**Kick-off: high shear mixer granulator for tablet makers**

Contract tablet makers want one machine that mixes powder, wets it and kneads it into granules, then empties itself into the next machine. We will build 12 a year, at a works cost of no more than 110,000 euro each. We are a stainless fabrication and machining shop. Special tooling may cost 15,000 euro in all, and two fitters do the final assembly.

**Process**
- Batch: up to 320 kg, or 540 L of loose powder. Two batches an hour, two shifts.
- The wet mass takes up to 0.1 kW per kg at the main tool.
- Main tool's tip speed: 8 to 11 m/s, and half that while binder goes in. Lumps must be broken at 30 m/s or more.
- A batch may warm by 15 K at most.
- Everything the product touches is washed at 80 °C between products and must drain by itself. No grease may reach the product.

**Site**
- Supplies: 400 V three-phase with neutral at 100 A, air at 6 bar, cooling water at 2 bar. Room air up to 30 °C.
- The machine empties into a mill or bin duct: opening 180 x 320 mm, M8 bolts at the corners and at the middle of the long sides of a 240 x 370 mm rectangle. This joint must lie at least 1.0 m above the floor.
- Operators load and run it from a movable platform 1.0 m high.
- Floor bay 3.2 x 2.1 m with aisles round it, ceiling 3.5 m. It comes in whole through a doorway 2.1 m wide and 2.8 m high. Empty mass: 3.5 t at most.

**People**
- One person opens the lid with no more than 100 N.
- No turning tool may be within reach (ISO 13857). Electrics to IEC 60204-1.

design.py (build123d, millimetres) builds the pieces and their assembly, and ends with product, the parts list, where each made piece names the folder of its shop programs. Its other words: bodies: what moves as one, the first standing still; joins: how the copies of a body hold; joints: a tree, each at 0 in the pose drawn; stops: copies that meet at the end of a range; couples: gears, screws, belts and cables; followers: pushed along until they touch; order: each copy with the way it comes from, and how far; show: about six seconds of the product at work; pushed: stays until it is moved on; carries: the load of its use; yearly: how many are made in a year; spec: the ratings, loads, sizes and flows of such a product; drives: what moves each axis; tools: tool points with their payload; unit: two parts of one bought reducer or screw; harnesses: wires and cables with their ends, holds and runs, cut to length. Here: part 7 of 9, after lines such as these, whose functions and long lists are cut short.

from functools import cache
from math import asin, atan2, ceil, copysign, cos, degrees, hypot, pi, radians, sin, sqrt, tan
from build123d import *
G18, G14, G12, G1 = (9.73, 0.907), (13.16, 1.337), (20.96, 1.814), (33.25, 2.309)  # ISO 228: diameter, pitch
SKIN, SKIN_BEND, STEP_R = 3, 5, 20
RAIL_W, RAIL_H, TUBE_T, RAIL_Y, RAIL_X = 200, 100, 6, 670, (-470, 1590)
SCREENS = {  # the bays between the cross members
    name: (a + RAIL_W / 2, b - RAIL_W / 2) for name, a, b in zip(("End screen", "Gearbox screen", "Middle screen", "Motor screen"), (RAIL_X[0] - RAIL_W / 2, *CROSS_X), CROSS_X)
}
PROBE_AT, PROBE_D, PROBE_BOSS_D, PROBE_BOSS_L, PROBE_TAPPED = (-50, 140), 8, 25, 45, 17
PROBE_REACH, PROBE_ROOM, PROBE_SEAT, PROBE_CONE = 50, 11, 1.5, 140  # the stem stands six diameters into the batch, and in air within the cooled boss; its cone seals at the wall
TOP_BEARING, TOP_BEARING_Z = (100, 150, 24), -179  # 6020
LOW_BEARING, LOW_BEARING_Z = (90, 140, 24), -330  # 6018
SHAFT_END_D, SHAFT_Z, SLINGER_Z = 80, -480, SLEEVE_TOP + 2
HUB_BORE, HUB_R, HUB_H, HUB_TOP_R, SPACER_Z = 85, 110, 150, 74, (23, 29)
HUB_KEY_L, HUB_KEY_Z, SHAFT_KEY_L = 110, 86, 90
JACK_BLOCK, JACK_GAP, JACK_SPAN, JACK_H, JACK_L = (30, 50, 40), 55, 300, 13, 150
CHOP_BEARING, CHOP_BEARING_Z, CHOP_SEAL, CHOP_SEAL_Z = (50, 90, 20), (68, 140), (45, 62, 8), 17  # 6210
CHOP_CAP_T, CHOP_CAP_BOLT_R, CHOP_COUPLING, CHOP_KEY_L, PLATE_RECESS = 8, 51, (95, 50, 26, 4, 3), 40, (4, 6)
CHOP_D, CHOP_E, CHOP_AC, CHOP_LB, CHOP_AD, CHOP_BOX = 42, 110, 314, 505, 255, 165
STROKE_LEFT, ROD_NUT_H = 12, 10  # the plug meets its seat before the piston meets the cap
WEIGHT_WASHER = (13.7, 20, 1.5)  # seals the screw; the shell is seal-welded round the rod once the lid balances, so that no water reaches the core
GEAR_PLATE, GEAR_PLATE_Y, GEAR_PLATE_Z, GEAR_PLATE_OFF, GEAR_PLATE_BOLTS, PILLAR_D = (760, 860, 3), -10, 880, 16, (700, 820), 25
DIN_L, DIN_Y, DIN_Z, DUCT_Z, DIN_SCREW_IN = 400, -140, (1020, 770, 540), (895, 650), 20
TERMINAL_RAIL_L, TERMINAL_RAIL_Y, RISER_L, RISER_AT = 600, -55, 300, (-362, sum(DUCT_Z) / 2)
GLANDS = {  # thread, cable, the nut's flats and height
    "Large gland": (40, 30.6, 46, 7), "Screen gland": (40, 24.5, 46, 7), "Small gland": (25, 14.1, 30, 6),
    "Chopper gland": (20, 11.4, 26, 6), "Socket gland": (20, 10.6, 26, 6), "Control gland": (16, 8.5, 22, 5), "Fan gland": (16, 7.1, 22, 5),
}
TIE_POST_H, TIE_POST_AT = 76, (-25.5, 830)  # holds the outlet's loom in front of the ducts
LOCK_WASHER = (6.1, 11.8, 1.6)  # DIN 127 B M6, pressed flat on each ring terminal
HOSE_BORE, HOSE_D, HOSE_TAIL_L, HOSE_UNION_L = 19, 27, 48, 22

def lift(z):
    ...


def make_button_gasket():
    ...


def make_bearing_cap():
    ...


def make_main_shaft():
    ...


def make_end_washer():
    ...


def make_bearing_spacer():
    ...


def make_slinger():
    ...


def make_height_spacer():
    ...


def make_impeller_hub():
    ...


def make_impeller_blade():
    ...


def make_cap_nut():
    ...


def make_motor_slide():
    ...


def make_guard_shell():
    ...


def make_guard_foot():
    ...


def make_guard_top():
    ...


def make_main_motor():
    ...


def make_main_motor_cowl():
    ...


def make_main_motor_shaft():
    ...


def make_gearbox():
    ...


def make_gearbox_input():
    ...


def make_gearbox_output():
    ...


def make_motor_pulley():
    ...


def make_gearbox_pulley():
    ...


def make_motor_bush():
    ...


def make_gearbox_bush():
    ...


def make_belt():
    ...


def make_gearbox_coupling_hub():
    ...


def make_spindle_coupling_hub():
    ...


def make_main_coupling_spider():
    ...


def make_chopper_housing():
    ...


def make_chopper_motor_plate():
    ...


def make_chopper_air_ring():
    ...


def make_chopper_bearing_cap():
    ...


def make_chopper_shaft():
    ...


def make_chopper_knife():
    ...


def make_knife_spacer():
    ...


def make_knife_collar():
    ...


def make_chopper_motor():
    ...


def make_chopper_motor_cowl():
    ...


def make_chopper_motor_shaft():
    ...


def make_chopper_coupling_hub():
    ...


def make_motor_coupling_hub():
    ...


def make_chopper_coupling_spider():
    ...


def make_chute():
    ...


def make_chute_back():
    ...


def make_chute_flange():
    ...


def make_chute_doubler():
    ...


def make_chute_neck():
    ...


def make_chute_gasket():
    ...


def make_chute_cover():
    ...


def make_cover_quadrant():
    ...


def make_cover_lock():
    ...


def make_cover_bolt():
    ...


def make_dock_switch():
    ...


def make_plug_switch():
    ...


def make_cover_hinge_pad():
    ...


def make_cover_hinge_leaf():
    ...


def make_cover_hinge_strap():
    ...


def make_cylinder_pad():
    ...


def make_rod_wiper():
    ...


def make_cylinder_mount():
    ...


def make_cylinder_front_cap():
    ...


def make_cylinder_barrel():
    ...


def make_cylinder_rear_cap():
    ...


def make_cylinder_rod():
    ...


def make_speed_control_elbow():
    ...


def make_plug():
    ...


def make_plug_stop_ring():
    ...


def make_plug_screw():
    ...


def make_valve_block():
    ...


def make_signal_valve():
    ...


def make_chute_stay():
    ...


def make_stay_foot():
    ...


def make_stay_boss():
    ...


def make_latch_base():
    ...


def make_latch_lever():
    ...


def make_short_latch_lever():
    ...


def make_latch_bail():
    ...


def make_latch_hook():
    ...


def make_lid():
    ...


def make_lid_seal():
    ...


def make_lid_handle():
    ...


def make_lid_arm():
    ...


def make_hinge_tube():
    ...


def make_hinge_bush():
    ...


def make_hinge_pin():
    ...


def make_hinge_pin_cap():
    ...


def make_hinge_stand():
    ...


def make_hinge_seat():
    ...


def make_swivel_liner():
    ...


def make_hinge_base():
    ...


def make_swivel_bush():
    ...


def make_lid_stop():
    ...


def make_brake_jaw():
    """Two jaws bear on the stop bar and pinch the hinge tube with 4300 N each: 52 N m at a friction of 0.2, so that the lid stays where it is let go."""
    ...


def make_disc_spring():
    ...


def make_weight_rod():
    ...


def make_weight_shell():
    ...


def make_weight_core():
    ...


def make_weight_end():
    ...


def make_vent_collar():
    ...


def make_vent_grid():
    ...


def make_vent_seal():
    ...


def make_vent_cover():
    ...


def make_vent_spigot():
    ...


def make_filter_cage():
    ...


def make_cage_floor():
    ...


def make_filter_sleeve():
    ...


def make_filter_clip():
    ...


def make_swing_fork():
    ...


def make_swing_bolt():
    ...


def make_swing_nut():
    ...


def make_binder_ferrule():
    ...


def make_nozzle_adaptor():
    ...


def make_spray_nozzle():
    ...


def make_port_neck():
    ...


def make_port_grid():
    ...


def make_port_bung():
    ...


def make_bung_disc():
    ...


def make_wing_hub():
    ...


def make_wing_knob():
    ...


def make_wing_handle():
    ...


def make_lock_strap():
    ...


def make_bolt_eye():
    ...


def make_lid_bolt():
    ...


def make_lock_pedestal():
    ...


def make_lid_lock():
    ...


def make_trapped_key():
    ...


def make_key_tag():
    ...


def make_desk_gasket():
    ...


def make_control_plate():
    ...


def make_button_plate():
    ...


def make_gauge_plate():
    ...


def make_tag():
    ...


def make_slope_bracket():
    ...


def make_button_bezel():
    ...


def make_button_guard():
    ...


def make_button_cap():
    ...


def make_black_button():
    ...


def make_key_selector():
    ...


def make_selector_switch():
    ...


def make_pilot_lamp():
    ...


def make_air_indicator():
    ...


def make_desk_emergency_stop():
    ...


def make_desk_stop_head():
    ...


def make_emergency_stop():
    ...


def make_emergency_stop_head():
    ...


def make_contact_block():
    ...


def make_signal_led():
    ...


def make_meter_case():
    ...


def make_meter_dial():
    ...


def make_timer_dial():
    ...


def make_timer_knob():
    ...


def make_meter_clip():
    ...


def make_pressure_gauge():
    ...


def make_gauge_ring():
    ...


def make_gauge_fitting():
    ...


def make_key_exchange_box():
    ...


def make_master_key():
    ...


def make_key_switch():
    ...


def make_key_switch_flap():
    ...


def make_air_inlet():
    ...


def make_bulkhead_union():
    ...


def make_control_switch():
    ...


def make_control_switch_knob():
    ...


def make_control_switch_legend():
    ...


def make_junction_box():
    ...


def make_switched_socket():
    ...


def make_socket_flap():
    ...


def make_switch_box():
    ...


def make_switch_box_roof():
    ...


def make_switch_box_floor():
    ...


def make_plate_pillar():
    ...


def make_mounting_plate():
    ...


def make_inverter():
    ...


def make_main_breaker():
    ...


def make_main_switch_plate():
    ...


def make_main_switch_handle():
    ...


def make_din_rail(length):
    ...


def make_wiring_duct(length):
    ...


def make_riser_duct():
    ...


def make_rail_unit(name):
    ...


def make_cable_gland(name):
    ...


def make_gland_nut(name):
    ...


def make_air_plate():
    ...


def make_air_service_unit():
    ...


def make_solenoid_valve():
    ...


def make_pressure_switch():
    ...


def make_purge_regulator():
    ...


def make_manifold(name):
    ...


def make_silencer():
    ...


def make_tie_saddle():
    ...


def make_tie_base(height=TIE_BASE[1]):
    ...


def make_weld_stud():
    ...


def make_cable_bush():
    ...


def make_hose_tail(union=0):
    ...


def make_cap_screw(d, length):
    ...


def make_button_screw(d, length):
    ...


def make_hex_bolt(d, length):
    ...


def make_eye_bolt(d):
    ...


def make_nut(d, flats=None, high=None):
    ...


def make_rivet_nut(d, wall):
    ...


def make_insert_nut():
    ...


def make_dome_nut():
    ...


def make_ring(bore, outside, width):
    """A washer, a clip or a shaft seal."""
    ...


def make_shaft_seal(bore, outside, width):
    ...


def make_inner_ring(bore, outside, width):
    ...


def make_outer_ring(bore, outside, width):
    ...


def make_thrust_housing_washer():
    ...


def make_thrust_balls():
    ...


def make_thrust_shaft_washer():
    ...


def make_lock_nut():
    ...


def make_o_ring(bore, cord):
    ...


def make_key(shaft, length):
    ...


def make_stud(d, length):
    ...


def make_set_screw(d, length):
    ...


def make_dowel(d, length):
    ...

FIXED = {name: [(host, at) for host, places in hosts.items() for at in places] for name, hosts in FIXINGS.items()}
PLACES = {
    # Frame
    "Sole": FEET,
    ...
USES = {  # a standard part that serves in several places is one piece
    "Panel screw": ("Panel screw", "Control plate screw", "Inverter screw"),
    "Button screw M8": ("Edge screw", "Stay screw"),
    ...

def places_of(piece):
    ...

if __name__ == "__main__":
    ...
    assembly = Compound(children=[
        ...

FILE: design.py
        *[at * make_outer_ring(*TOP_BEARING) for at in PLACES["Top bearing outer ring"]],  # Top bearing outer ring
        *[at * make_inner_ring(*TOP_BEARING) for at in PLACES["Top bearing inner ring"]],  # Top bearing inner ring
        *[at * make_bearing_spacer() for at in PLACES["Bearing spacer"]],  # Bearing spacer
        *[at * make_thrust_housing_washer() for at in PLACES["Thrust housing washer"]],  # Thrust housing washer
        *[at * make_thrust_balls() for at in PLACES["Thrust balls"]],  # Thrust balls
        *[at * make_thrust_shaft_washer() for at in PLACES["Thrust shaft washer"]],  # Thrust shaft washer
        *[at * make_outer_ring(*LOW_BEARING) for at in PLACES["Low bearing outer ring"]],  # Low bearing outer ring
        *[at * make_inner_ring(*LOW_BEARING) for at in PLACES["Low bearing inner ring"]],  # Low bearing inner ring
        *[at * make_lock_nut() for at in PLACES["Lock nut"]],  # Lock nut
        *[at * make_bearing_cap() for at in PLACES["Bearing cap"]],  # Bearing cap
        *[at * make_cap_screw(6, 20) for at in places_of("Cap screw M6")],  # Cap screw M6
        *[at * make_main_shaft() for at in PLACES["Main shaft"]],  # Main shaft
        *[at * make_slinger() for at in PLACES["Slinger"]],  # Slinger
        *[at * make_key(SHAFT_END_D, SHAFT_KEY_L) for at in PLACES["Shaft key"]],  # Shaft key
        *[at * make_end_washer() for at in PLACES["End washer"]],  # End washer
        *[at * make_hex_bolt(16, 35) for at in places_of("Short bolt M16")],  # Short bolt M16
        *[at * make_key(HUB_BORE, HUB_KEY_L) for at in PLACES["Hub key"]],  # Hub key
        *[at * make_height_spacer() for at in PLACES["Height spacer"]],  # Height spacer
        *[at * make_impeller_hub() for at in PLACES["Impeller hub"]],  # Impeller hub
        *[at * make_impeller_blade() for at in PLACES["Impeller blade"]],  # Impeller blade
        *[at * make_cap_nut() for at in PLACES["Cap nut"]],  # Cap nut
        *[at * make_o_ring(120, 4) for at in PLACES["Cap O-ring"]],  # Cap O-ring
        *[at * make_gearbox() for at in PLACES["Gearbox"]],  # Gearbox
        *[at * make_gearbox_input() for at in PLACES["Gearbox input"]],  # Gearbox input
        *[at * make_gearbox_output() for at in PLACES["Gearbox output"]],  # Gearbox output
        *[at * make_hex_bolt(20, 50) for at in PLACES["Gearbox bolt"]],  # Gearbox bolt
        *[at * make_gearbox_coupling_hub() for at in PLACES["Gearbox coupling hub"]],  # Gearbox coupling hub
        *[at * make_spindle_coupling_hub() for at in PLACES["Spindle coupling hub"]],  # Spindle coupling hub
        *[at * make_main_coupling_spider() for at in PLACES["Main coupling spider"]],  # Main coupling spider
        *[at * make_motor_slide() for at in PLACES["Motor slide"]],  # Motor slide
        *[at * make_hex_bolt(16, JACK_L) for at in PLACES["Jack screw"]],  # Jack screw
        *[at * make_nut(16) for at in PLACES["Hexagon nut"]],  # Hexagon nut
        *[at * make_main_motor() for at in PLACES["Main motor"]],  # Main motor
        *[at * make_main_motor_cowl() for at in PLACES["Main motor cowl"]],  # Main motor cowl

        *[at * make_main_motor_shaft() for at in PLACES["Main motor shaft"]],  # Main motor shaft
        *[at * make_stud(16, 70) for at in PLACES["Motor stud"]],  # Motor stud
        *[at * make_gearbox_pulley() for at in PLACES["Gearbox pulley"]],  # Gearbox pulley
        *[at * make_gearbox_bush() for at in PLACES["Gearbox bush"]],  # Gearbox bush
        *[at * make_motor_pulley() for at in PLACES["Motor pulley"]],  # Motor pulley
        *[at * make_motor_bush() for at in PLACES["Motor bush"]],  # Motor bush
        *[at * make_belt() for at in PLACES["Belt"]],  # Belt
        *[at * make_guard_foot() for at in PLACES["Guard foot"]],  # Guard foot
        *[at * make_guard_shell() for at in PLACES["Guard shell"]],  # Guard shell
        *[at * make_guard_top() for at in PLACES["Guard top"]],  # Guard top
        *[at * make_eye_bolt(16) for at in PLACES["Lifting eye"]],  # Lifting eye
        *[at * make_chopper_housing() for at in PLACES["Chopper housing"]],  # Chopper housing
        *[at * make_o_ring(85, 3) for at in PLACES["Chopper O-ring"]],  # Chopper O-ring
        *[at * make_chopper_air_ring() for at in PLACES["Chopper air ring"]],  # Chopper air ring
        *[at * make_shaft_seal(*CHOP_SEAL) for at in PLACES["Chopper lip seal"]],  # Chopper lip seal
        *[at * make_outer_ring(*CHOP_BEARING) for at in PLACES["Chopper bearing outer ring"]],  # Chopper bearing outer ring
        *[at * make_inner_ring(*CHOP_BEARING) for at in PLACES["Chopper bearing inner ring"]],  # Chopper bearing inner ring
        *[at * make_chopper_bearing_cap() for at in PLACES["Chopper bearing cap"]],  # Chopper bearing cap
        *[at * make_chopper_shaft() for at in PLACES["Chopper shaft"]],  # Chopper shaft
        *[at * make_key(CHOP_D, CHOP_KEY_L) for at in PLACES["Chopper key"]],  # Chopper key
        *[at * make_knife_spacer() for at in PLACES["Knife spacer"]],  # Knife spacer
        *[at * make_chopper_knife() for at in PLACES["Chopper knife"]],  # Chopper knife
        *[at * make_knife_collar() for at in PLACES["Knife collar"]],  # Knife collar
        *[at * make_dome_nut() for at in PLACES["Dome nut"]],  # Dome nut
        *[at * make_chopper_coupling_hub() for at in PLACES["Chopper coupling hub"]],  # Chopper coupling hub
        *[at * make_motor_coupling_hub() for at in PLACES["Motor coupling hub"]],  # Motor coupling hub
        *[at * make_chopper_coupling_spider() for at in PLACES["Chopper coupling spider"]],  # Chopper coupling spider
        *[at * make_set_screw(8, 20) for at in PLACES["Hub set screw"]],  # Hub set screw
        *[at * make_chopper_motor_plate() for at in PLACES["Chopper motor plate"]],  # Chopper motor plate
        *[at * make_hex_bolt(16, 80) for at in PLACES["Support screw"]],  # Support screw
        *[at * make_chopper_motor() for at in PLACES["Chopper motor"]],  # Chopper motor
        *[at * make_chopper_motor_cowl() for at in PLACES["Chopper motor cowl"]],  # Chopper motor cowl
        *[at * make_chopper_motor_shaft() for at in PLACES["Chopper motor shaft"]],  # Chopper motor shaft
        *[at * make_eye_bolt(12) for at in PLACES["Chopper motor eye"]],  # Chopper motor eye
        *[at * make_chute() for at in PLACES["Chute"]],  # Chute
        *[at * make_chute_back() for at in PLACES["Chute back"]],  # Chute back
        *[at * make_chute_flange() for at in PLACES["Chute flange"]],  # Chute flange
        *[at * make_chute_neck() for at in PLACES["Chute neck"]],  # Chute neck
        *[at * make_chute_doubler() for at in PLACES["Chute doubler"]],  # Chute doubler
        *[at * make_chute_gasket() for at in PLACES["Chute gasket"]],  # Chute gasket
        *[at * make_chute_cover() for at in PLACES["Chute cover"]],  # Chute cover
        *[at * make_cover_hinge_leaf() for at in PLACES["Cover hinge leaf"]],  # Cover hinge leaf
        *[at * make_cover_hinge_strap() for at in PLACES["Cover hinge strap"]],  # Cover hinge strap
        *[at * make_cover_hinge_pad() for at in PLACES["Cover hinge pad"]],  # Cover hinge pad
        *[at * make_cover_quadrant() for at in PLACES["Cover quadrant"]],  # Cover quadrant
        *[at * make_cover_lock() for at in PLACES["Cover lock"]],  # Cover lock
        *[at * make_cover_bolt() for at in PLACES["Cover bolt"]],  # Cover bolt
        *[at * make_trapped_key() for at in PLACES["Cover key"]],  # Cover key
        *[at * make_dock_switch() for at in PLACES["Dock switch"]],  # Dock switch
        *[at * make_plug_switch() for at in PLACES["Plug switch"]],  # Plug switch
        *[at * make_set_screw(3, 8) for at in PLACES["Switch set screw"]],  # Switch set screw
        *[at * make_cylinder_pad() for at in PLACES["Cylinder pad"]],  # Cylinder pad
        *[at * make_rod_wiper() for at in PLACES["Rod wiper"]],  # Rod wiper
        *[at * make_cylinder_mount() for at in PLACES["Cylinder mount"]],  # Cylinder mount
        *[at * make_cap_screw(8, 25) for at in PLACES["Mount screw"]],  # Mount screw
        *[at * make_cap_screw(10, 30) for at in places_of("Cap screw M10")],  # Cap screw M10
        *[at * make_cylinder_front_cap() for at in PLACES["Cylinder front cap"]],  # Cylinder front cap
        *[at * make_cylinder_barrel() for at in PLACES["Cylinder barrel"]],  # Cylinder barrel
        *[at * make_cylinder_rear_cap() for at in PLACES["Cylinder rear cap"]],  # Cylinder rear cap
        *[at * make_cap_screw(10, 40) for at in PLACES["Cylinder cap screw"]],  # Cylinder cap screw
        *[at * make_cylinder_rod() for at in PLACES["Cylinder rod"]],  # Cylinder rod
        *[at * make_speed_control_elbow() for at in PLACES["Speed control elbow"]],  # Speed control elbow
        *[at * make_plug() for at in PLACES["Plug"]],  # Plug
        *[at * make_o_ring(200, 5) for at in PLACES["Plug O-ring"]],  # Plug O-ring
        *[at * make_plug_stop_ring() for at in PLACES["Plug stop ring"]],  # Plug stop ring
        *[at * make_plug_screw() for at in PLACES["Plug screw"]],  # Plug screw
        *[at * make_nut(20, high=ROD_NUT_H) for at in PLACES["Rod nut"]],  # Rod nut
        *[at * make_valve_block() for at in PLACES["Valve block"]],  # Valve block
        *[at * make_signal_valve() for at in PLACES["Signal valve"]],  # Signal valve
        *[at * make_chute_stay() for at in PLACES["Chute stay"]],  # Chute stay
        *[at * make_stay_foot() for at in PLACES["Stay foot"]],  # Stay foot
        *[at * make_stay_boss() for at in PLACES["Stay boss"]],  # Stay boss
        *[at * make_latch_base() for at in PLACES["Latch base"]],  # Latch base
        *[at * make_latch_lever() for at in PLACES["Latch lever"]],  # Latch lever
        *[at * make_short_latch_lever() for at in PLACES["Short latch lever"]],  # Short latch lever
        *[at * make_latch_bail() for at in PLACES["Latch bail"]],  # Latch bail
        *[at * make_latch_hook() for at in PLACES["Latch hook"]],  # Latch hook
        *[at * make_lid() for at in PLACES["Lid"]],  # Lid
        *[at * make_lid_seal() for at in PLACES["Lid seal"]],  # Lid seal
        *[at * make_lid_handle() for at in PLACES["Lid handle"]],  # Lid handle
        *[at * make_lid_arm() for at in PLACES["Lid arm"]],  # Lid arm
        *[at * make_hinge_tube() for at in PLACES["Hinge tube"]],  # Hinge tube
        *[at * make_hinge_bush() for at in PLACES["Hinge bush"]],  # Hinge bush
        *[at * make_hinge_pin() for at in PLACES["Hinge pin"]],  # Hinge pin
        *[at * make_hinge_pin_cap() for at in PLACES["Hinge pin cap"]],  # Hinge pin cap
        *[at * make_hex_bolt(10, 20) for at in PLACES["Hinge pin screw"]],  # Hinge pin screw
        *[at * make_hinge_stand() for at in PLACES["Hinge stand"]],  # Hinge stand
        *[at * make_hinge_base() for at in PLACES["Hinge base"]],  # Hinge base
        *[at * make_hinge_seat() for at in PLACES["Hinge seat"]],  # Hinge seat
        *[at * make_swivel_liner() for at in PLACES["Swivel liner"]],  # Swivel liner
        *[at * make_swivel_bush() for at in PLACES["Swivel bush"]],  # Swivel bush
        *[at * make_hex_bolt(16, 70) for at in PLACES["Swivel bolt"]],  # Swivel bolt
        *[at * make_hex_bolt(12, 65) for at in PLACES["Hinge bolt"]],  # Hinge bolt
        *[at * make_lid_stop() for at in PLACES["Lid stop"]],  # Lid stop
        *[at * make_brake_jaw() for at in PLACES["Brake jaw"]],  # Brake jaw
        *[at * make_disc_spring() for at in PLACES["Brake spring"]],  # Brake spring
        *[at * make_hex_bolt(12, 120) for at in PLACES["Brake bolt"]],  # Brake bolt
        *[at * make_insert_nut() for at in PLACES["Brake nut"]],  # Brake nut
        *[at * make_weight_rod() for at in PLACES["Weight rod"]],  # Weight rod
        *[at * make_weight_shell() for at in PLACES["Weight shell"]],  # Weight shell
        *[at * make_weight_core() for at in PLACES["Weight core"]],  # Weight core
        *[at * make_weight_end() for at in PLACES["Weight end"]],  # Weight end
        *[at * make_cap_screw(12, 120) for at in PLACES["Weight screw"]],  # Weight screw
        *[at * make_ring(*WEIGHT_WASHER) for at in PLACES["Weight sealing washer"]],  # Weight sealing washer
        *[at * make_vent_collar() for at in PLACES["Vent collar"]],  # Vent collar
        *[at * make_vent_grid() for at in PLACES["Vent grid"]],  # Vent grid
        *[at * make_vent_seal() for at in PLACES["Vent seal"]],  # Vent seal
        *[at * make_vent_cover() for at in PLACES["Vent cover"]],  # Vent cover
        *[at * make_vent_spigot() for at in PLACES["Vent spigot"]],  # Vent spigot
        *[at * make_filter_cage() for at in PLACES["Filter cage"]],  # Filter cage
        *[at * make_cage_floor() for at in PLACES["Cage floor"]],  # Cage floor
        *[at * make_filter_sleeve() for at in PLACES["Filter sleeve"]],  # Filter sleeve
        *[at * make_filter_clip() for at in PLACES["Filter clip"]],  # Filter clip
        *[at * make_swing_fork() for at in PLACES["Swing fork"]],  # Swing fork
        *[at * make_dowel(8, 24) for at in PLACES["Swing pin"]],  # Swing pin
        *[at * make_swing_bolt() for at in PLACES["Swing bolt"]],  # Swing bolt
        *[at * make_swing_nut() for at in PLACES["Swing nut"]],  # Swing nut
        *[at * make_binder_ferrule() for at in PLACES["Binder ferrule"]],  # Binder ferrule
        *[at * make_nozzle_adaptor() for at in PLACES["Nozzle adaptor"]],  # Nozzle adaptor
        *[at * make_spray_nozzle() for at in PLACES["Spray nozzle"]],  # Spray nozzle
        *[at * make_port_neck() for at in PLACES["Port neck"]],  # Port neck
        *[at * make_port_grid() for at in PLACES["Port grid"]],  # Port grid
        *[at * make_port_bung() for at in PLACES["Port bung"]],  # Port bung
        *[at * make_bung_disc() for at in PLACES["Bung disc"]],  # Bung disc
        *[at * make_hex_bolt(12, 55) for at in PLACES["Bung bolt"]],  # Bung bolt
        *[at * make_wing_hub() for at in PLACES["Wing hub"]],  # Wing hub
        *[at * make_wing_handle() for at in PLACES["Wing handle"]],  # Wing handle
        *[at * make_wing_knob() for at in PLACES["Wing knob"]],  # Wing knob
        *[at * make_lock_strap() for at in PLACES["Lock strap"]],  # Lock strap
        *[at * make_bolt_eye() for at in PLACES["Bolt eye"]],  # Bolt eye
        *[at * make_ring(8, 16, 1) for at in PLACES["Eye clip"]],  # Eye clip
        *[at * make_lid_bolt() for at in PLACES["Lid bolt"]],  # Lid bolt
        *[at * make_dowel(6, 28) for at in places_of("Parallel pin")],  # Parallel pin
        *[at * make_lock_pedestal() for at in PLACES["Lock pedestal"]],  # Lock pedestal
        *[at * make_lid_lock() for at in PLACES["Lid lock"]],  # Lid lock
        *[at * make_trapped_key() for at in PLACES["Lid key"]],  # Lid key
        *[at * make_key_tag() for at in PLACES["Key tag"]],  # Key tag
        *[at * make_control_plate() for at in PLACES["Control plate"]],  # Control plate
        *[at * make_button_plate() for at in PLACES["Button plate"]],  # Button plate
        *[at * make_desk_gasket() for at in PLACES["Desk gasket"]],  # Desk gasket
        *[at * make_button_gasket() for at in PLACES["Button gasket"]],  # Button gasket
        *[at * make_button_bezel() for at in PLACES["Button bezel"]],  # Button bezel
        *[at * make_button_guard() for at in PLACES["Button guard"]],  # Button guard
        *[at * make_button_cap() for at in PLACES["Start button"]],  # Start button
        *[at * make_button_cap() for at in PLACES["Stop button"]],  # Stop button
        *[at * make_black_button() for at in PLACES["Black button"]],  # Black button
        *[at * make_key_selector() for at in PLACES["Key selector"]],  # Key selector
        *[at * make_selector_switch() for at in PLACES["Selector switch"]],  # Selector switch
        *[at * make_pilot_lamp() for at in PLACES["Pilot lamp"]],  # Pilot lamp
        *[at * make_air_indicator() for at in PLACES["Air indicator"]],  # Air indicator
        *[at * make_desk_emergency_stop() for at in PLACES["Desk emergency stop"]],  # Desk emergency stop
        *[at * make_desk_stop_head() for at in PLACES["Desk stop head"]],  # Desk stop head
        *[at * make_emergency_stop() for at in PLACES["Emergency stop"]],  # Emergency stop
        *[at * make_emergency_stop_head() for at in PLACES["Emergency stop head"]],  # Emergency stop head
        *[at * make_contact_block() for at in PLACES["Contact block"]],  # Contact block
        *[at * make_contact_block() for at in PLACES["Lamp block"]],  # Lamp block
        *[at * make_nut(22, 27, 5) for at in PLACES["Indicator nut"]],  # Indicator nut
        *[at * make_signal_led() for at in PLACES["Signal led"]],  # Signal led
        *[at * make_nut(8, 11, 3) for at in PLACES["Signal led nut"]],  # Signal led nut
        *[at * make_meter_case() for at in PLACES["Meter case"]],  # Meter case
        *[at * make_meter_clip() for at in PLACES["Meter clip"]],  # Meter clip
        *[at * make_meter_dial() for at in PLACES["Meter dial"]],  # Meter dial
        *[at * make_timer_dial() for at in PLACES["Timer dial"]],  # Timer dial
        *[at * make_timer_knob() for at in PLACES["Timer knob"]],  # Timer knob
        *[at * make_gauge_plate() for at in PLACES["Gauge plate"]],  # Gauge plate
        *[at * make_pressure_gauge() for at in PLACES["Pressure gauge"]],  # Pressure gauge
        *[at * make_pressure_gauge() for at in PLACES["Purge gauge"]],  # Purge gauge
        *[at * make_gauge_ring() for at in PLACES["Gauge ring"]],  # Gauge ring
        *[at * make_gauge_fitting() for at in PLACES["Gauge fitting"]],  # Gauge fitting
        *[at * make_slope_bracket() for at in PLACES["Slope bracket"]],  # Slope bracket
        *[at * make_bulkhead_union() for at in PLACES["Bulkhead union"]],  # Bulkhead union
        *[at * make_nut(16, 22, 5) for at in PLACES["Union nut"]],  # Union nut
        *[at * make_key_exchange_box() for at in PLACES["Key exchange box"]],  # Key exchange box
        *[at * make_key_switch() for at in PLACES["Key switch"]],  # Key switch
        *[at * make_control_switch() for at in PLACES["Control switch"]],  # Control switch
        *[at * make_junction_box() for at in PLACES["Junction box"]],  # Junction box
        *[at * make_switched_socket() for at in PLACES["Switched socket"]],  # Switched socket
        *[at * make_button_screw(5, 10) for at in places_of("Button screw M5")],  # Button screw M5
        *[at * make_key_switch_flap() for at in PLACES["Key switch flap"]],  # Key switch flap
        *[at * make_master_key() for at in PLACES["Master key"]],  # Master key
        *[at * make_control_switch_knob() for at in PLACES["Control switch knob"]],  # Control switch knob
        *[at * make_control_switch_legend() for at in PLACES["Control switch legend"]],  # Control switch legend
        *[at * make_socket_flap() for at in PLACES["Socket flap"]],  # Socket flap
        *[at * make_air_inlet() for at in PLACES["Air inlet"]],  # Air inlet
        *[at * make_nut(G12[0], 27, 7) for at in PLACES["Air inlet nut"]],  # Air inlet nut
        *[at * make_tag() for at in PLACES["Tag"]],  # Tag
        *[at * make_nut(5) for at in PLACES["Panel nut"]],  # Panel nut
        *[at * make_switch_box() for at in PLACES["Switch box"]],  # Switch box
        *[at * make_switch_box_floor() for at in PLACES["Switch box floor"]],  # Switch box floor
        *[at * make_switch_box_roof() for at in PLACES["Switch box roof"]],  # Switch box roof
        *[at * make_hex_bolt(8, 20) for at in PLACES["Switch box bolt"]],  # Switch box bolt
        *[at * make_rivet_nut(8, TUBE_T) for at in PLACES["Frame rivet nut"]],  # Frame rivet nut
        *[at * make_plate_pillar() for at in PLACES["Plate pillar"]],  # Plate pillar
        *[at * make_mounting_plate() for at in PLACES["Mounting plate"]],  # Mounting plate
        *[at * make_hex_bolt(8, 16) for at in places_of("Hexagon bolt M8")],  # Hexagon bolt M8
        *[at * make_inverter() for at in PLACES["Inverter"]],  # Inverter
        *[at * make_rivet_nut(6, GEAR_PLATE[2]) for at in PLACES["Inverter rivet nut"]],  # Inverter rivet nut
        *[at * make_rivet_nut(5, GEAR_PLATE[2]) for at in PLACES["Rail rivet nut"]],  # Rail rivet nut
        *[at * make_main_breaker() for at in PLACES["Main breaker"]],  # Main breaker
        *[at * make_button_screw(5, 16) for at in PLACES["Breaker screw"]],  # Breaker screw
        *[at * make_main_switch_plate() for at in PLACES["Main switch plate"]],  # Main switch plate
        *[at * make_main_switch_handle() for at in PLACES["Main switch handle"]],  # Main switch handle
        *[at * make_din_rail(DIN_L) for at in PLACES["DIN rail"]],  # DIN rail
        *[at * make_din_rail(TERMINAL_RAIL_L) for at in PLACES["Terminal rail"]],  # Terminal rail
        *[at * make_wiring_duct(DIN_L) for at in PLACES["Wiring duct"]],  # Wiring duct
        *[at * make_riser_duct() for at in PLACES["Riser duct"]],  # Riser duct
        *[at * make_button_screw(5, 12) for at in PLACES["Rail screw"]],  # Rail screw
        *[at * make_rail_unit("Main contactor") for at in PLACES["Main contactor"]],  # Main contactor
        *[at * make_rail_unit("Chopper contactor") for at in PLACES["Chopper contactor"]],  # Chopper contactor
        *[at * make_rail_unit("Chopper breaker") for at in PLACES["Chopper breaker"]],  # Chopper breaker
        *[at * make_rail_unit("Outlet breaker") for at in PLACES["Outlet breaker"]],  # Outlet breaker
        *[at * make_rail_unit("Control breaker") for at in PLACES["Control breaker"]],  # Control breaker
        *[at * make_rail_unit("Power supply") for at in PLACES["Power supply"]],  # Power supply
        *[at * make_rail_unit("Safety relay") for at in PLACES["Safety relay"]],  # Safety relay
        *[at * make_rail_unit("Timing relay") for at in PLACES["Timing relay"]],  # Timing relay
        *[at * make_rail_unit("Interface relay") for at in PLACES["Interface relay"]],  # Interface relay
        *[at * make_rail_unit("Power terminal") for at in PLACES["Power terminal"]],  # Power terminal
        *[at * make_rail_unit("Control terminal") for at in PLACES["Control terminal"]],  # Control terminal
        *[at * make_rail_unit("Earth terminal") for at in PLACES["Earth terminal"]],  # Earth terminal
        *[at * make_rail_unit("End stop") for at in PLACES["End stop"]],  # End stop
        *[at * make_cable_gland("Large gland") for at in places_of("Large gland")],  # Large gland
        *[at * make_gland_nut("Large gland") for at in places_of("Large gland nut")],  # Large gland nut
        *[at * make_cable_gland("Screen gland") for at in PLACES["Screen gland"]],  # Screen gland
        *[at * make_gland_nut("Screen gland") for at in PLACES["Screen gland nut"]],  # Screen gland nut
        *[at * make_cable_gland("Small gland") for at in PLACES["Small gland"]],  # Small gland
        *[at * make_gland_nut("Small gland") for at in PLACES["Small gland nut"]],  # Small gland nut
        *[at * make_cable_gland("Chopper gland") for at in PLACES["Chopper gland"]],  # Chopper gland
        *[at * make_gland_nut("Chopper gland") for at in PLACES["Chopper gland nut"]],  # Chopper gland nut
        *[at * make_cable_gland("Socket gland") for at in PLACES["Socket gland"]],  # Socket gland
        *[at * make_gland_nut("Socket gland") for at in PLACES["Socket gland nut"]],  # Socket gland nut
        *[at * make_cable_gland("Control gland") for at in PLACES["Control gland"]],  # Control gland
        *[at * make_gland_nut("Control gland") for at in PLACES["Control gland nut"]],  # Control gland nut
        *[at * make_cable_gland("Fan gland") for at in PLACES["Fan gland"]],  # Fan gland
        *[at * make_gland_nut("Fan gland") for at in PLACES["Fan gland nut"]],  # Fan gland nut
        *[at * make_air_plate() for at in PLACES["Air plate"]],  # Air plate
        *[at * make_hex_bolt(8, 25) for at in PLACES["Air plate bolt"]],  # Air plate bolt
        *[at * make_air_service_unit() for at in PLACES["Air service unit"]],  # Air service unit
        *[at * make_solenoid_valve() for at in PLACES["Dump valve"]],  # Dump valve
        *[at * make_solenoid_valve() for at in PLACES["Plug valve"]],  # Plug valve
        *[at * make_pressure_switch() for at in PLACES["Pressure switch"]],  # Pressure switch
        *[at * make_purge_regulator() for at in PLACES["Purge regulator"]],  # Purge regulator
        *[at * make_cap_screw(4, 30) for at in PLACES["Valve screw"]],  # Valve screw
        *[at * make_manifold("Supply manifold") for at in PLACES["Supply manifold"]],  # Supply manifold
        *[at * make_manifold("Purge manifold") for at in PLACES["Purge manifold"]],  # Purge manifold
        *[at * make_silencer() for at in PLACES["Silencer"]],  # Silencer
        *[at * make_tie_saddle() for at in PLACES["Tie saddle"]],  # Tie saddle
        *[at * make_tie_base() for at in PLACES["Tie base"]],  # Tie base
        *[at * make_tie_base(TIE_POST_H) for at in PLACES["Tie post"]],  # Tie post
        *[at * make_weld_stud() for at in PLACES["Earth stud"]],  # Earth stud
        *[at * make_weld_stud() for at in PLACES["Skin stud"]],  # Skin stud
        *[at * make_rivet_nut(6, SKIN) for at in PLACES["Skin rivet nut"]],  # Skin rivet nut
        *[at * make_ring(*LOCK_WASHER) for at in PLACES["Terminal lock washer"]],  # Terminal lock washer
        *[at * make_nut(6) for at in places_of("Terminal nut")],  # Terminal nut
        *[at * make_cable_bush() for at in PLACES["Cable bush"]],  # Cable bush
        *[at * make_hose_tail() for at in PLACES["Hose tail"]],  # Hose tail
        *[at * make_hose_tail(HOSE_UNION_L) for at in PLACES["Hose union"]],  # Hose union
    ])


# ======== The product


def copies_for(use):
    piece, uses = next(((piece, uses) for piece, uses in USES.items() if use in uses), (use, [use]))
    before = sum(len(PLACES[other]) for other in uses[:uses.index(use)])
    return [f"{piece}-{before + k + 1}" for k in range(len(PLACES[use]))]


def every(*names):
    """The copies of these pieces, or for these uses; any other name is one copy."""
    return [copy for name in names for copy in (copies_for(name) if name in PLACES else [name])]


def fixed_to(*hosts):
    """The saddles, tie bases, studs and rivet nuts on these pieces."""
    return [copy for name, rows in FIXED.items() for copy, (host, _) in zip(every(name), rows) if every(host)[0] in every(*hosts)]


def made(material, finish, *names):
    return {name: {"folder": name.lower().replace(" ", "_"), "material": material, "finish": finish} for name in names}


def bought(what, material, finish, grams, *names):
    return {name: {"bought": what, "material": material, "finish": finish, "grams": grams} for name in names}


def standard(what, *names, material="stainless steel 304", finish="stainless steel"):
    return {name: {"bought": what, "material": material, "finish": finish} for name in names}


def point(place):
    return [round(v, 3) for v in place.position]


def way(place, axis="z"):
    return [round(v, 5) + 0.0 for v in getattr(place, axis + "_axis").direction]


def thread(male, d, pitch, start, end, at=Pos()):
    return {"male": male, "d": d, "pitch": pitch, "from": point(at * lift(start)), "to": point(at * lift(end))}


BRUSHED, POLISHED, BLUE, BLACK = "brushed stainless steel", "polished stainless steel", "#5a7cc4 rubber", "black plastic"
PLATED = {"material": "bolt steel 23MnB4", "finish": "zinc steel"}
RACE = {"material": "bearing steel 100Cr6", "finish": "ground steel"}
SILICONE = {"material": "silicone", "finish": BLUE}
MAIN_MOTOR = "large IEC foot motor 225S B3, 37 kW, 1480 rpm, 400/690 V"
CHOPPER_MOTOR = "IEC flange motor 160M B5, 11 kW, 2915 rpm, 400/690 V"
GEARBOX = "bevel-helical gearbox, ratio 8, upright output 80, input 48, 5000 N m"
SMALL_PULLEY, LARGE_PULLEY = "V-pulley SPB 250 x 4 with taper bush 3020, bore 60", "V-pulley SPB 315 x 4 with taper bush 3020, bore 48"
THRUST_BEARING, DUMP_VALVE = "thrust ball bearing 51220, 100 x 150 x 38", "pneumatic solenoid valve 3/2, G1/4, 24 V DC, with push-in fittings"
AIR_CYLINDER = "air cylinder 100 x 160 to ISO 15552, non-rotating (piston guided inside), keyway 7 x 4 x 22 in the rod's thread opposite the ports, magnetic piston, 4712 N at 6 bar"
LARGE_COUPLING, SMALL_COUPLING = "jaw coupling 90 with split hubs, 200 x 245, bore 80, 3600 N m", "jaw coupling 42, 95 x 126, bore 42, 450 N m, one hub with two M8 pulling threads"
LATCH, LID_LOCK, KEY_EXCHANGE = "weld-on toggle latch 30 wide, wire bail, stainless, 1000 N", "trapped-key access lock with key A, free only with the bolt home", "trapped-key exchange box, sockets A and B, with key C, solenoid 24 V"
PUSH_BUTTON, INSTRUMENT, CAM_SWITCH = "industrial push button head 22 mm, momentary", "panel instrument 72 x 72", "rotary cam switch 25 A, 0-1, 3-pole, lockable, plate 65 x 65"
MUSHROOM, DESK_STOP, CAM_LOCK = "emergency stop button 22 mm, 38 mm head, twist release", "emergency stop button 22 mm, shrouded head, pull release", "quarter-turn cabinet lock M22"
COVER_INTERLOCK, KEY_SWITCH = "trapped-key bolt interlock with key B, bolt 10, throw 14", "trapped-key switch 20 A for key C, with flap"
DOOR_DRIVE = "door-coupled rotary handle for moulded-case breaker, red on yellow, padlockable, IP65"
RIVET_NUTS = {"Skin rivet nut": (6, SKIN, 4), "Cleat rivet nut": (10, TUBE_T, 9), "Frame rivet nut": (8, TUBE_T, 6), "Inverter rivet nut": (6, GEAR_PLATE[2], 4), "Rail rivet nut": (5, GEAR_PLATE[2], 2)}  # thread, wall, grams
LOCKED = ", nylon patch"  # a locking patch on the thread to DIN 267-28: it can be used again, and does not attack plastics

PIECES = {
    **made("mild steel S235", "grey paint", "Leg", "Front rail", "Rear rail", "Cross member", "End member", "Air column", "Column", "Head beam", "Tie beam", "Outrigger", "Support block", "Belt tray", "Table", "Gearbox bed", "Motor bed", "Jack block", "Hinge post", "Hinge pad", "Motor slide", "Air plate", "Tie saddle",
           *SCREENS, "Rail cap", "Beam cap", "Gusset", "Grease block", "Post foot"),
    **made("mild steel S235", "#e0b010 paint", "Guard foot", "Guard shell", "Guard top"),
    **made("mild steel S235", "steel", "Weight core"),
    **made("steel DC01", "light grey paint", "Switch box", "Switch box floor", "Switch box roof"),
    **made("mild steel S235", "light grey paint", "Plate pillar"),
    **made("galvanised steel DX51D", "zinc steel", "Mounting plate"),
    **made("steel C45", "blackened steel", "Bearing sleeve", "Bearing cap", "Bearing spacer", "End washer"),
    **made("stainless steel 304", BRUSHED, "Sole", "Foot sleeve", "Foot cap", "Front skin", "Deck", "Rear skin", "Nose wall", "Far wall", "End panel", "Edge bar", "Rib", "Crest rib", "Cleat", "Sign panel", "Access panel", "Door", "Tag", "Gauge plate", "Slope bracket",
           "Chute stay", "Stay foot", "Valve block", "Lock pedestal", "Chopper motor plate", "Chopper bearing cap", "Hinge stand", "Hinge base", "Lid stop", "Hoist pad", "End sill", "Door rib", "Lock rib", "Chopper hatch", "Water hatch", "Hinge seat"),
    **made("stainless steel 304", POLISHED, "Control plate", "Button plate", "Deck collar", "Hinge tube", "Hinge pin", "Hinge pin cap", "Weight rod", "Weight shell", "Weight end", "Cylinder mount", "Bolt eye", "Lid bolt", "Swing nut", "Wing hub", "Wing handle", "Wing knob"),
    **made("stainless steel 316", BRUSHED, "Bowl ring", "Lifting lug", "Jacket shell", "Jacket ring", "Jacket bar", "Jacket baffle", "Short jacket baffle", "Water socket", "Vent spigot"),
    **made("stainless steel 316", POLISHED, "Bowl floor", "Bowl wall", "Bowl cone", "Floor boss", "Outlet seat", "Chopper boss", "Probe boss", "Seal cup", "Main shaft", "Slinger", "Height spacer", "Impeller hub", "Impeller blade", "Cap nut",
           "Chopper housing", "Chopper shaft", "Chopper knife", "Knife spacer", "Knife collar", "Chute", "Chute back", "Chute flange", "Chute neck", "Chute cover", "Cover quadrant", "Cylinder pad", "Plug", "Stay boss",
           "Lid", "Lid handle", "Lid arm", "Vent collar", "Vent cover", "Filter cage", "Swing fork", "Binder ferrule", "Port neck", "Bung disc", "Lock strap", "Cover hinge pad", "Cage floor", "Nozzle adaptor",
           "Chute doubler", "Vent grid", "Port grid"),
    **made("bronze CuSn12", "bronze", "Brake jaw", "Swivel bush"),
    **made("PTFE slideway liner", "grey plastic", "Swivel liner"),
    **made("aluminium 5052-H32", "#1450a0 paint", "Warning sign"),
    **made("PTFE", "white plastic", "Air ring", "Chopper air ring"),
    **made("rubber PU", BLUE, "Rod wiper", "Plug stop ring"),
    **made("acetal (POM)", "white plastic", "Hinge bush"),
    **made("silicone", BLUE, "Lid seal", "Vent seal", "Chute gasket", "Port bung"),
    **made("foam", "black rubber", "Door gasket", "Box gasket", "Panel gasket", "Hatch gasket", "Water hatch gasket", "Desk gasket", "Button gasket", "Neck seal"),
    **bought(MAIN_MOTOR, "cast iron", "#3d5a78 paint", 197200, "Main motor"),
    **bought(MAIN_MOTOR, "mild steel S235", "#3d5a78 paint", 8700, "Main motor cowl"),
    **bought(MAIN_MOTOR, "steel C45", "steel", 84100, "Main motor shaft"),
    **bought(CHOPPER_MOTOR, "cast iron", "#3d5a78 paint", 79700, "Chopper motor"),
    **bought(CHOPPER_MOTOR, "mild steel S235", "#3d5a78 paint", 3400, "Chopper motor cowl"),
    **bought(CHOPPER_MOTOR, "steel C45", "steel", 31900, "Chopper motor shaft"),
    **bought(GEARBOX, "cast iron", "#3d5a78 paint", 260000, "Gearbox"),
    **bought(GEARBOX, "alloy steel 42CrMo4", "steel", 5400, "Gearbox input"),
    **bought(GEARBOX, "alloy steel 42CrMo4", "steel", 44600, "Gearbox output"),
    **bought(SMALL_PULLEY, "cast iron", "blackened steel", 16000, "Motor pulley"),
    **bought(LARGE_PULLEY, "cast iron", "blackened steel", 20000, "Gearbox pulley"),
    **bought(SMALL_PULLEY, "cast iron", "blackened steel", 2000, "Motor bush"),
    **bought(LARGE_PULLEY, "cast iron", "blackened steel", 2400, "Gearbox bush"),
    **bought("banded V-belt 4 x SPB 2800", "rubber", "black rubber", 2900, "Belt"),
    **bought(LARGE_COUPLING, "steel C45", "steel", 21879, "Gearbox coupling hub", "Spindle coupling hub"),
    **bought(LARGE_COUPLING, "rubber PU", "red plastic", 680, "Main coupling spider"),
    **bought(SMALL_COUPLING, "steel C45", "steel", 2300, "Chopper coupling hub", "Motor coupling hub"),
    **bought(SMALL_COUPLING, "rubber PU", "red plastic", 80, "Chopper coupling spider"),
    **standard("BEARING 6020, clearance C3", "Top bearing outer ring", "Top bearing inner ring", **RACE),
    **standard("BEARING 6018, clearance C3", "Low bearing outer ring", "Low bearing inner ring", **RACE),
    **standard("BEARING 6210, clearance C3, shielded, greased for life", "Chopper bearing outer ring", "Chopper bearing inner ring", **RACE),
    **bought(THRUST_BEARING, *RACE.values(), 814, "Thrust housing washer"),
    **bought(THRUST_BEARING, *RACE.values(), 550, "Thrust balls"),
    **bought(THRUST_BEARING, *RACE.values(), 836, "Thrust shaft washer"),
    **bought("self-locking bearing lock nut KM18, M90 x 2", "steel C45", "blackened steel", 550, "Lock nut"),
    **bought("rotary shaft seal 100 x 130 x 12, pressure type for 3 bar, fkm, ptfe-faced lip to run dry", "rubber FKM", "black rubber", 140, "Cup lip seal"),
    **bought("rotary shaft seal 120 x 150 x 12, type AS, fkm", "rubber FKM", "black rubber", 165, "Sleeve lip seal"),
    **bought("rotary shaft seal 45 x 62 x 8, pressure type for 3 bar, fkm, ptfe-faced lip to run dry", "rubber FKM", "black rubber", 25, "Chopper lip seal"),
    **standard("ORING 163x4", "Cup O-ring", **SILICONE),
    **standard("ORING 120x4", "Cap O-ring", **SILICONE),
    **standard("ORING 85x3", "Chopper O-ring", **SILICONE),
    **standard("ORING 192x5", "Plug O-ring", **SILICONE),  # stretched by 4% into its groove, so that the granulate cannot roll it out
    **bought("hexagon set screw with dog point DIN 561 M10 x 20, stainless A4" + LOCKED, "stainless steel 316", "stainless steel", 19, "Plug screw"),
    **bought("bonded sealing washer M12, 13.7 x 20 x 1.5, stainless and EPDM", "stainless steel 316", "stainless steel", 2, "Weight sealing washer"),
    **bought("parallel key DIN 6885 A 22 x 14 x 90", "steel C45", "steel", 205, "Shaft key"),
    **bought("parallel key DIN 6885 A 22 x 14 x 110, stainless", "stainless steel 316", "stainless steel", 255, "Hub key"),
    **bought("parallel key DIN 6885 A 12 x 8 x 40", "steel C45", "steel", 28, "Chopper key"),
    **bought("grease nipple G1/8", "steel C45", "zinc steel", 7, "Grease nipple"),
    **bought("push-in grease fitting G1/8 for 6 mm line, 300 bar", "brass C360", "nickel", 14, "Grease fitting"),
    **bought("eye bolt DIN 580 M16", "mild steel S235", "zinc steel", 280, "Lifting eye"),
    **bought("eye bolt DIN 580 M12", "mild steel S235", "zinc steel", 180, "Chopper motor eye"),
    **bought("blanking screw M16 x 16, low head, stainless" + LOCKED, "stainless steel 304", "stainless steel", 33, "Blanking screw"),
    **bought("water solenoid valve 2/2, G1 with union, normally shut, stainless and EPDM, 24 V DC 8 W", "stainless steel 316", "stainless steel", 1300, "Water valve"),
    **bought("thermal relief valve G1, set to 2.2 bar, stainless, outlet for 10 mm tube", "stainless steel 316", "stainless steel", 800, "Relief valve"),
    **bought("full-cone spray nozzle G1/2, 30 degrees, 8 L/min at 2 bar, stainless", "stainless steel 316", POLISHED, 65, "Spray nozzle"),
    **bought("tongue-operated safety switch 52 x 70 x 30 to ISO 14119 type 2, two positive-break contacts 24 V 2 A, IP67; its coded tongue comes loose, for the duct", "PA6-GF30", "#e0a010 plastic", 120, "Dock switch"),
    **bought("cylinder reed switch for a 6.5 T-slot, 24 V 0.5 A, with LED, cable", "PA6", BLACK, 15, "Plug switch"),
    **bought(COVER_INTERLOCK, "stainless steel 304", BRUSHED, 700, "Cover lock"),
    **bought(COVER_INTERLOCK, "stainless steel 304", BRUSHED, 28, "Cover bolt"),
    **bought(COVER_INTERLOCK, "stainless steel 304", BRUSHED, 170, "Cover key"),
    **bought("pull dowel ISO 8735 16 m6 x 50, hardened", "bearing steel 100Cr6", "ground steel", 75, "Frame dowel"),
    **bought("push-in fitting G1/8 for 6 mm tube", "brass C360", "nickel", 12, "Push-in fitting"),
    **bought("push-in non-return fitting G1/8 for 6 mm tube, flow toward the thread, opens at 0.1 bar, stainless", "stainless steel 316", "stainless steel", 18, "Purge check valve"),
    **bought(f"temperature probe Pt100, {PROBE_D} x {PROBE_BOSS_L + PROBE_REACH}, G1/4, with a PEEK sealing cone {PROBE_REACH} from its tip, cable", "stainless steel 316", "stainless steel", 80, "Temperature probe"),
    **bought(AIR_CYLINDER, "aluminium A380", "#77766f paint", 1150, "Cylinder front cap", "Cylinder rear cap"),
    **bought(AIR_CYLINDER, "aluminium 6063-T6", "aluminium", 1600, "Cylinder barrel"),
    **bought(AIR_CYLINDER, "stainless steel 304", "stainless steel", 1900, "Cylinder rod"),
    **bought("piston rod lock nut M20 x 1.5, ISO 8675, stainless A4", "stainless steel 316", "stainless steel", 36, "Rod nut"),
    **bought("speed control elbow G1/2 for 10 mm tube, throttles both ways", "brass C360", BLACK, 90, "Speed control elbow"),
    **bought("pneumatic signal valve 3/2 for 6 mm tube", "brass C360", "#7d735e paint", 300, "Signal valve"),
    **bought("stop hinge 60, screw-on leaf and weld-on strap, opens 100 degrees, stainless", "stainless steel 316", POLISHED, 170, "Cover hinge leaf", "Cover hinge strap"),
    **bought("weld-on lift-off hinge 16 x 80, stainless", "stainless steel 304", BRUSHED, 130, "Door hinge leaf", "Door hinge knuckle"),
    **bought(LATCH, "stainless steel 304", POLISHED, 14, "Latch base", "Latch bail"),
    **bought(LATCH, "stainless steel 304", POLISHED, 25, "Latch lever", "Short latch lever"),
    **bought("weld-on catch hook for toggle latch, stainless", "stainless steel 304", POLISHED, 9, "Latch hook"),
    **bought("eye bolt DIN 444 M8 x 86, stainless", "stainless steel 304", "stainless steel", 45, "Swing bolt"),
    **bought("disc spring DIN 2093 A, 25 x 12.2 x 1.5, stainless", "stainless spring steel 301", "stainless steel", 4.4, "Brake spring"),
    **bought("pleated filter sleeve 220 x 286 x 110, 0.55 m2, washable polyester with a PTFE membrane", "felt", "white fabric", 260, "Filter sleeve"),
    **bought("worm-drive hose clip 210 to 230 x 12, stainless", "stainless steel 304", "stainless steel", 75, "Filter clip"),
    **bought(LID_LOCK, "stainless steel 304", BRUSHED, 620, "Lid lock"),
    **bought(LID_LOCK, "stainless steel 304", BRUSHED, 170, "Lid key"),

    **bought(LID_LOCK, "PA6", BLACK, 15, "Key tag"),
    **bought("snap-in recessed grip 93 x 41", "PA6", BLACK, 22, "Recessed grip"),
    **bought(CAM_LOCK, "stainless steel 304", "stainless steel", 55, "Cam lock"),
    **bought(CAM_LOCK, "stainless steel 304", "stainless steel", 18, "Cam lock spindle"),
    **bought("cranked tongue for cabinet lock", "stainless steel 304", "stainless steel", 28, "Cam lock tongue"),
    **bought("panel nut M22 x 1.5", "stainless steel 304", "stainless steel", 10, "Cam lock nut"),
    **bought("snap-in cabinet filter fan 323, 24 V 55 W, 550 m3/h", "ABS V0", "light grey plastic", 3200, "Filter fan"),
    **bought("snap-in cabinet outlet filter 323", "ABS V0", "light grey plastic", 700, "Outlet filter"),
    **bought("plate axial fan 350 with guard, exhausting, 230 V 140 W, 2000 m3/h at 60 Pa, IP55, thermal contact in the winding", "stainless steel 304", BRUSHED, 7500, "Hood fan"),
    **bought(PUSH_BUTTON, "zinc", "chrome", 35, "Button bezel", "Button guard"),
    **bought(PUSH_BUTTON, "PC", "#2f6f5a plastic", 3, "Start button"),
    **bought(PUSH_BUTTON, "PC", BLACK, 3, "Stop button"),
    **bought("booted push button head 22 mm, momentary", "PA6", BLACK, 20, "Black button"),
    **bought("key selector switch head 22 mm", "zinc", "chrome", 55, "Key selector"),
    **bought("selector switch head 22 mm, 3 positions, long grip", "PA6", BLACK, 25, "Selector switch"),
    **bought("pilot lamp 22 mm, 24 V, white", "PC", "#e6dcc3 plastic", 20, "Pilot lamp"),
    **bought("pneumatic indicator 22 mm", "brass C360", "chrome", 60, "Air indicator"),
    **bought(DESK_STOP, "PA6", "#e0a010 plastic", 30, "Desk emergency stop"),
    **bought(DESK_STOP, "PA6", "#2a0d0a plastic", 5, "Desk stop head"),
    **bought(MUSHROOM, "PA6", "#e0a010 plastic", 25, "Emergency stop"),
    **bought(MUSHROOM, "PA6", "#c8391e plastic", 15, "Emergency stop head"),
    **bought("contact block 1 NO + 1 NC with collar for 22 mm heads", "PA6-GF30 V0", "dark grey plastic", 30, "Contact block"),
    **bought("signal lamp 8 mm, LED 24 V, red", "PC", "red plastic", 5, "Signal led"),
    **bought("panel nut M8 x 0.75", "brass C360", "nickel", 1, "Signal led nut"),
    **bought(INSTRUMENT, "PC V0", BLACK, 190, "Meter case"),
    **bought(INSTRUMENT, "PC", "#e8e2d0 plastic", 10, "Meter dial"),
    **bought(INSTRUMENT, "PC", "#c9c2b4 plastic", 30, "Timer dial"),
    **bought(INSTRUMENT, "PC", BLACK, 5, "Timer knob"),
    **bought("panel clip for 72 x 72 instruments", "PA6", BLACK, 8, "Meter clip"),
    **bought("back-entry panel pressure gauge 50, 0 to 10 bar, G1/4", "stainless steel 304", "chrome", 110, "Pressure gauge"),
    **bought("back-entry panel pressure gauge 50, 0 to 2.5 bar, G1/4", "stainless steel 304", "chrome", 110, "Purge gauge"),
    **bought("push-in adaptor, female G1/4, for 6 mm tube", "brass C360", "nickel", 20, "Gauge fitting"),
    **bought("ring nut M50 x 1.5", "PA6", BLACK, 10, "Gauge ring"),
    **bought(KEY_EXCHANGE, "stainless steel 304", POLISHED, 3200, "Key exchange box"),
    **bought(KEY_EXCHANGE, "stainless steel 304", POLISHED, 130, "Master key"),
    **bought(KEY_SWITCH, "stainless steel 304", BRUSHED, 750, "Key switch"),
    **bought(KEY_SWITCH, "stainless steel 304", BRUSHED, 150, "Key switch flap"),
    **bought(CAM_SWITCH, "PA6-GF30 V0", "#e0a010 plastic", 160, "Control switch"),
    **bought(CAM_SWITCH, "PA6", "#c0281e plastic", 30, "Control switch knob"),
    **bought("self-adhesive legend holder 62 x 24", "PA6", BLACK, 8, "Control switch legend"),
    **bought("junction box 106 x 150 x 52, IP66", "PC V0", "grey plastic", 260, "Junction box"),
    **bought("switched interlocked wall socket CEE 16 A 400 V", "PA6-GF30 V0", BLACK, 1100, "Switched socket"),
    **bought("switched interlocked wall socket CEE 16 A 400 V", "PA6", "#8c1420 plastic", 40, "Socket flap"),
    **bought("bulkhead air coupling G1/2", "stainless steel 304", "stainless steel", 150, "Air inlet"),
    **bought("back nut G1/2", "stainless steel 304", "stainless steel", 14, "Air inlet nut"),
    **bought("push-in bulkhead union M16 x 1 for 10 mm tube", "brass C360", "#4a3d22 paint", 35, "Bulkhead union"),
    **bought("panel nut M16 x 1", "brass C360", "brass", 7, "Union nut"),
    **bought("frequency inverter 37 kW, 400 V, 75 A, 230 x 600 x 270", "PC-ABS V0", "dark grey plastic", 28000, "Inverter"),
    **bought("moulded-case breaker 3-pole 125 A 25 kA, with rotary drive and extension", "BMC", "dark grey plastic", 1150, "Main breaker"),
    **bought(DOOR_DRIVE, "PA6-GF30 V0", "#e0a010 plastic", 30, "Main switch plate"),
    **bought(DOOR_DRIVE, "PA6-GF30 V0", "#c0281e plastic", 45, "Main switch handle"),
    **{name: {"bought": what, "material": "PA6-GF30 V0", "finish": "light grey plastic", "grams": grams} for name, what, grams in (
        ("Main contactor", "contactor 3-pole 95 A, coil 24 V DC", 1013), ("Chopper contactor", "contactor 3-pole 25 A, coil 24 V DC", 254),
        ("Chopper breaker", "motor-protective circuit breaker 3-pole 400 V, 20 to 25 A", 260), ("Outlet breaker", "residual-current circuit breaker 4-pole 400 V, C16, 30 mA", 450), ("Control breaker", "circuit breaker 2-pole 230 V, C4", 220),
        ("Power supply", "rail power supply 24 V 5 A 120 W", 432), ("Safety relay", "safety relay 24 V with a delayed contact", 193), ("Timing relay", "timing relay 24 V", 110), ("Interface relay", "interface relay 24 V 6 A", 29),
        ("Power terminal", "rail terminal 35 mm2 125 A", 41), ("Control terminal", "rail terminal 4 mm2 32 A", 9), ("End stop", "snap-on end bracket 8 wide for 35 mm rail", 7))},
    **bought("earthing rail terminal 4 mm2 to IEC 60947-7-2, its metal foot grips the rail", "PA6-GF30 V0", "#8fb020 plastic", 13, "Earth terminal"),
    **bought("DIN rail 35 x 7.5, 400 long", "galvanised steel DX51D", "zinc steel", 140, "DIN rail"),
    **bought("slotted wiring duct 40 x 60, 400 long", "PVC", "grey plastic", 120, "Wiring duct"),
    **bought("DIN rail 35 x 7.5, 600 long", "galvanised steel DX51D", "zinc steel", 210, "Terminal rail"),
    **bought("slotted wiring duct 40 x 60, 300 long", "PVC", "grey plastic", 90, "Riser duct"),
    **{name: {"bought": f"cable gland M{d} x 1.5", "material": "PA6", "finish": "grey plastic", "grams": d * d // 30} for name, (d, *_) in GLANDS.items()},
    **{name + " nut": {"bought": f"gland nut M{d} x 1.5", "material": "PA6", "finish": "grey plastic", "grams": d // 7} for name, (d, *_) in GLANDS.items()},
    **bought("EMC cable gland M40 x 1.5", "brass C360", "nickel", 170, "Screen gland"),
    **bought("EMC gland nut M40 x 1.5", "brass C360", "nickel", 33, "Screen gland nut"),
    **bought("push-in distributor, 10 mm tube through, four 6 mm branches", "PBT-GF30", BLACK, 70, "Supply manifold"),
    **bought("push-in distributor, 6 mm tube through, three 6 mm branches", "PBT-GF30", BLACK, 60, "Purge manifold"),
    **bought("plug-in exhaust silencer, 10 mm stem", "HDPE", "white plastic", 5, "Silencer"),
    **bought("bonded cable tie base 28 x 28", "PA6", "white plastic", 3, "Tie base"),
    **bought("bonded cable tie stand-off 28 x 28, 76 high", "PA6", "white plastic", 13, "Tie post"),
    **bought("weld-on earthing stud M6 with collar, steel, copper plated", "mild steel S235", "copper plated steel", 8, "Earth stud"),
    **bought("weld-on earthing stud M6 with collar, stainless A2", "stainless steel 304", "stainless steel", 8, "Skin stud"),
    **bought("spring lock washer M6, DIN 127 B, 6.1 x 11.8 x 1.6", "stainless spring steel 301", "stainless steel", 1, "Terminal lock washer"),
    **bought("flanged rubber cable bush for a 20 mm hole", "rubber EPDM", "black rubber", 1, "Cable bush", "Drain bush"),
    **bought("swaged hose tail G1 male for 19 mm hose", "stainless steel 316", "stainless steel", 290, "Hose tail"),
    **bought("swaged hose tail for 19 mm hose with swivel nut, on a coned G1 male nipple", "stainless steel 316", "stainless steel", 420, "Hose union"),
    **bought("LED lamp block 24 V with collar for 22 mm heads", "PA6-GF30 V0", "dark grey plastic", 30, "Lamp block"),
    **bought("panel nut M22 x 1", "brass C360", "nickel", 10, "Indicator nut"),
    **bought("air service unit G1/2, filter-regulator and fine filter with a 6 mm take-off, 3000 L/min", "aluminium A380", "grey paint", 1400, "Air service unit"),
    **bought(DUMP_VALVE, "aluminium A380", "aluminium", 220, "Dump valve"),
    **bought("pneumatic solenoid valve 5/2, G1/4, 24 V DC, with push-in fittings", "aluminium A380", "aluminium", 240, "Plug valve"),
    **bought("pressure switch 24 V, on at 4.5 bar, off at 4.0", "PA6-GF30", BLACK, 120, "Pressure switch"),
    **bought("pressure regulator 0.1 to 2 bar for 6 mm tube", "aluminium A380", "grey paint", 260, "Purge regulator"),
    **standard("ISO7380 M6x16" + LOCKED, "Panel screw"),
    **standard("ISO7380 M6x16", "Earth screw"),
    **standard("ISO7380 M8x16" + LOCKED, "Button screw M8"),
    **standard("ISO7380 M10x16" + LOCKED, "Crest screw"),
    **standard("ISO7380 M5x10" + LOCKED, "Button screw M5"),
    **standard("ISO7380 M5x12" + LOCKED, "Rail screw"),
    **standard("ISO7380 M5x16" + LOCKED, "Breaker screw"),
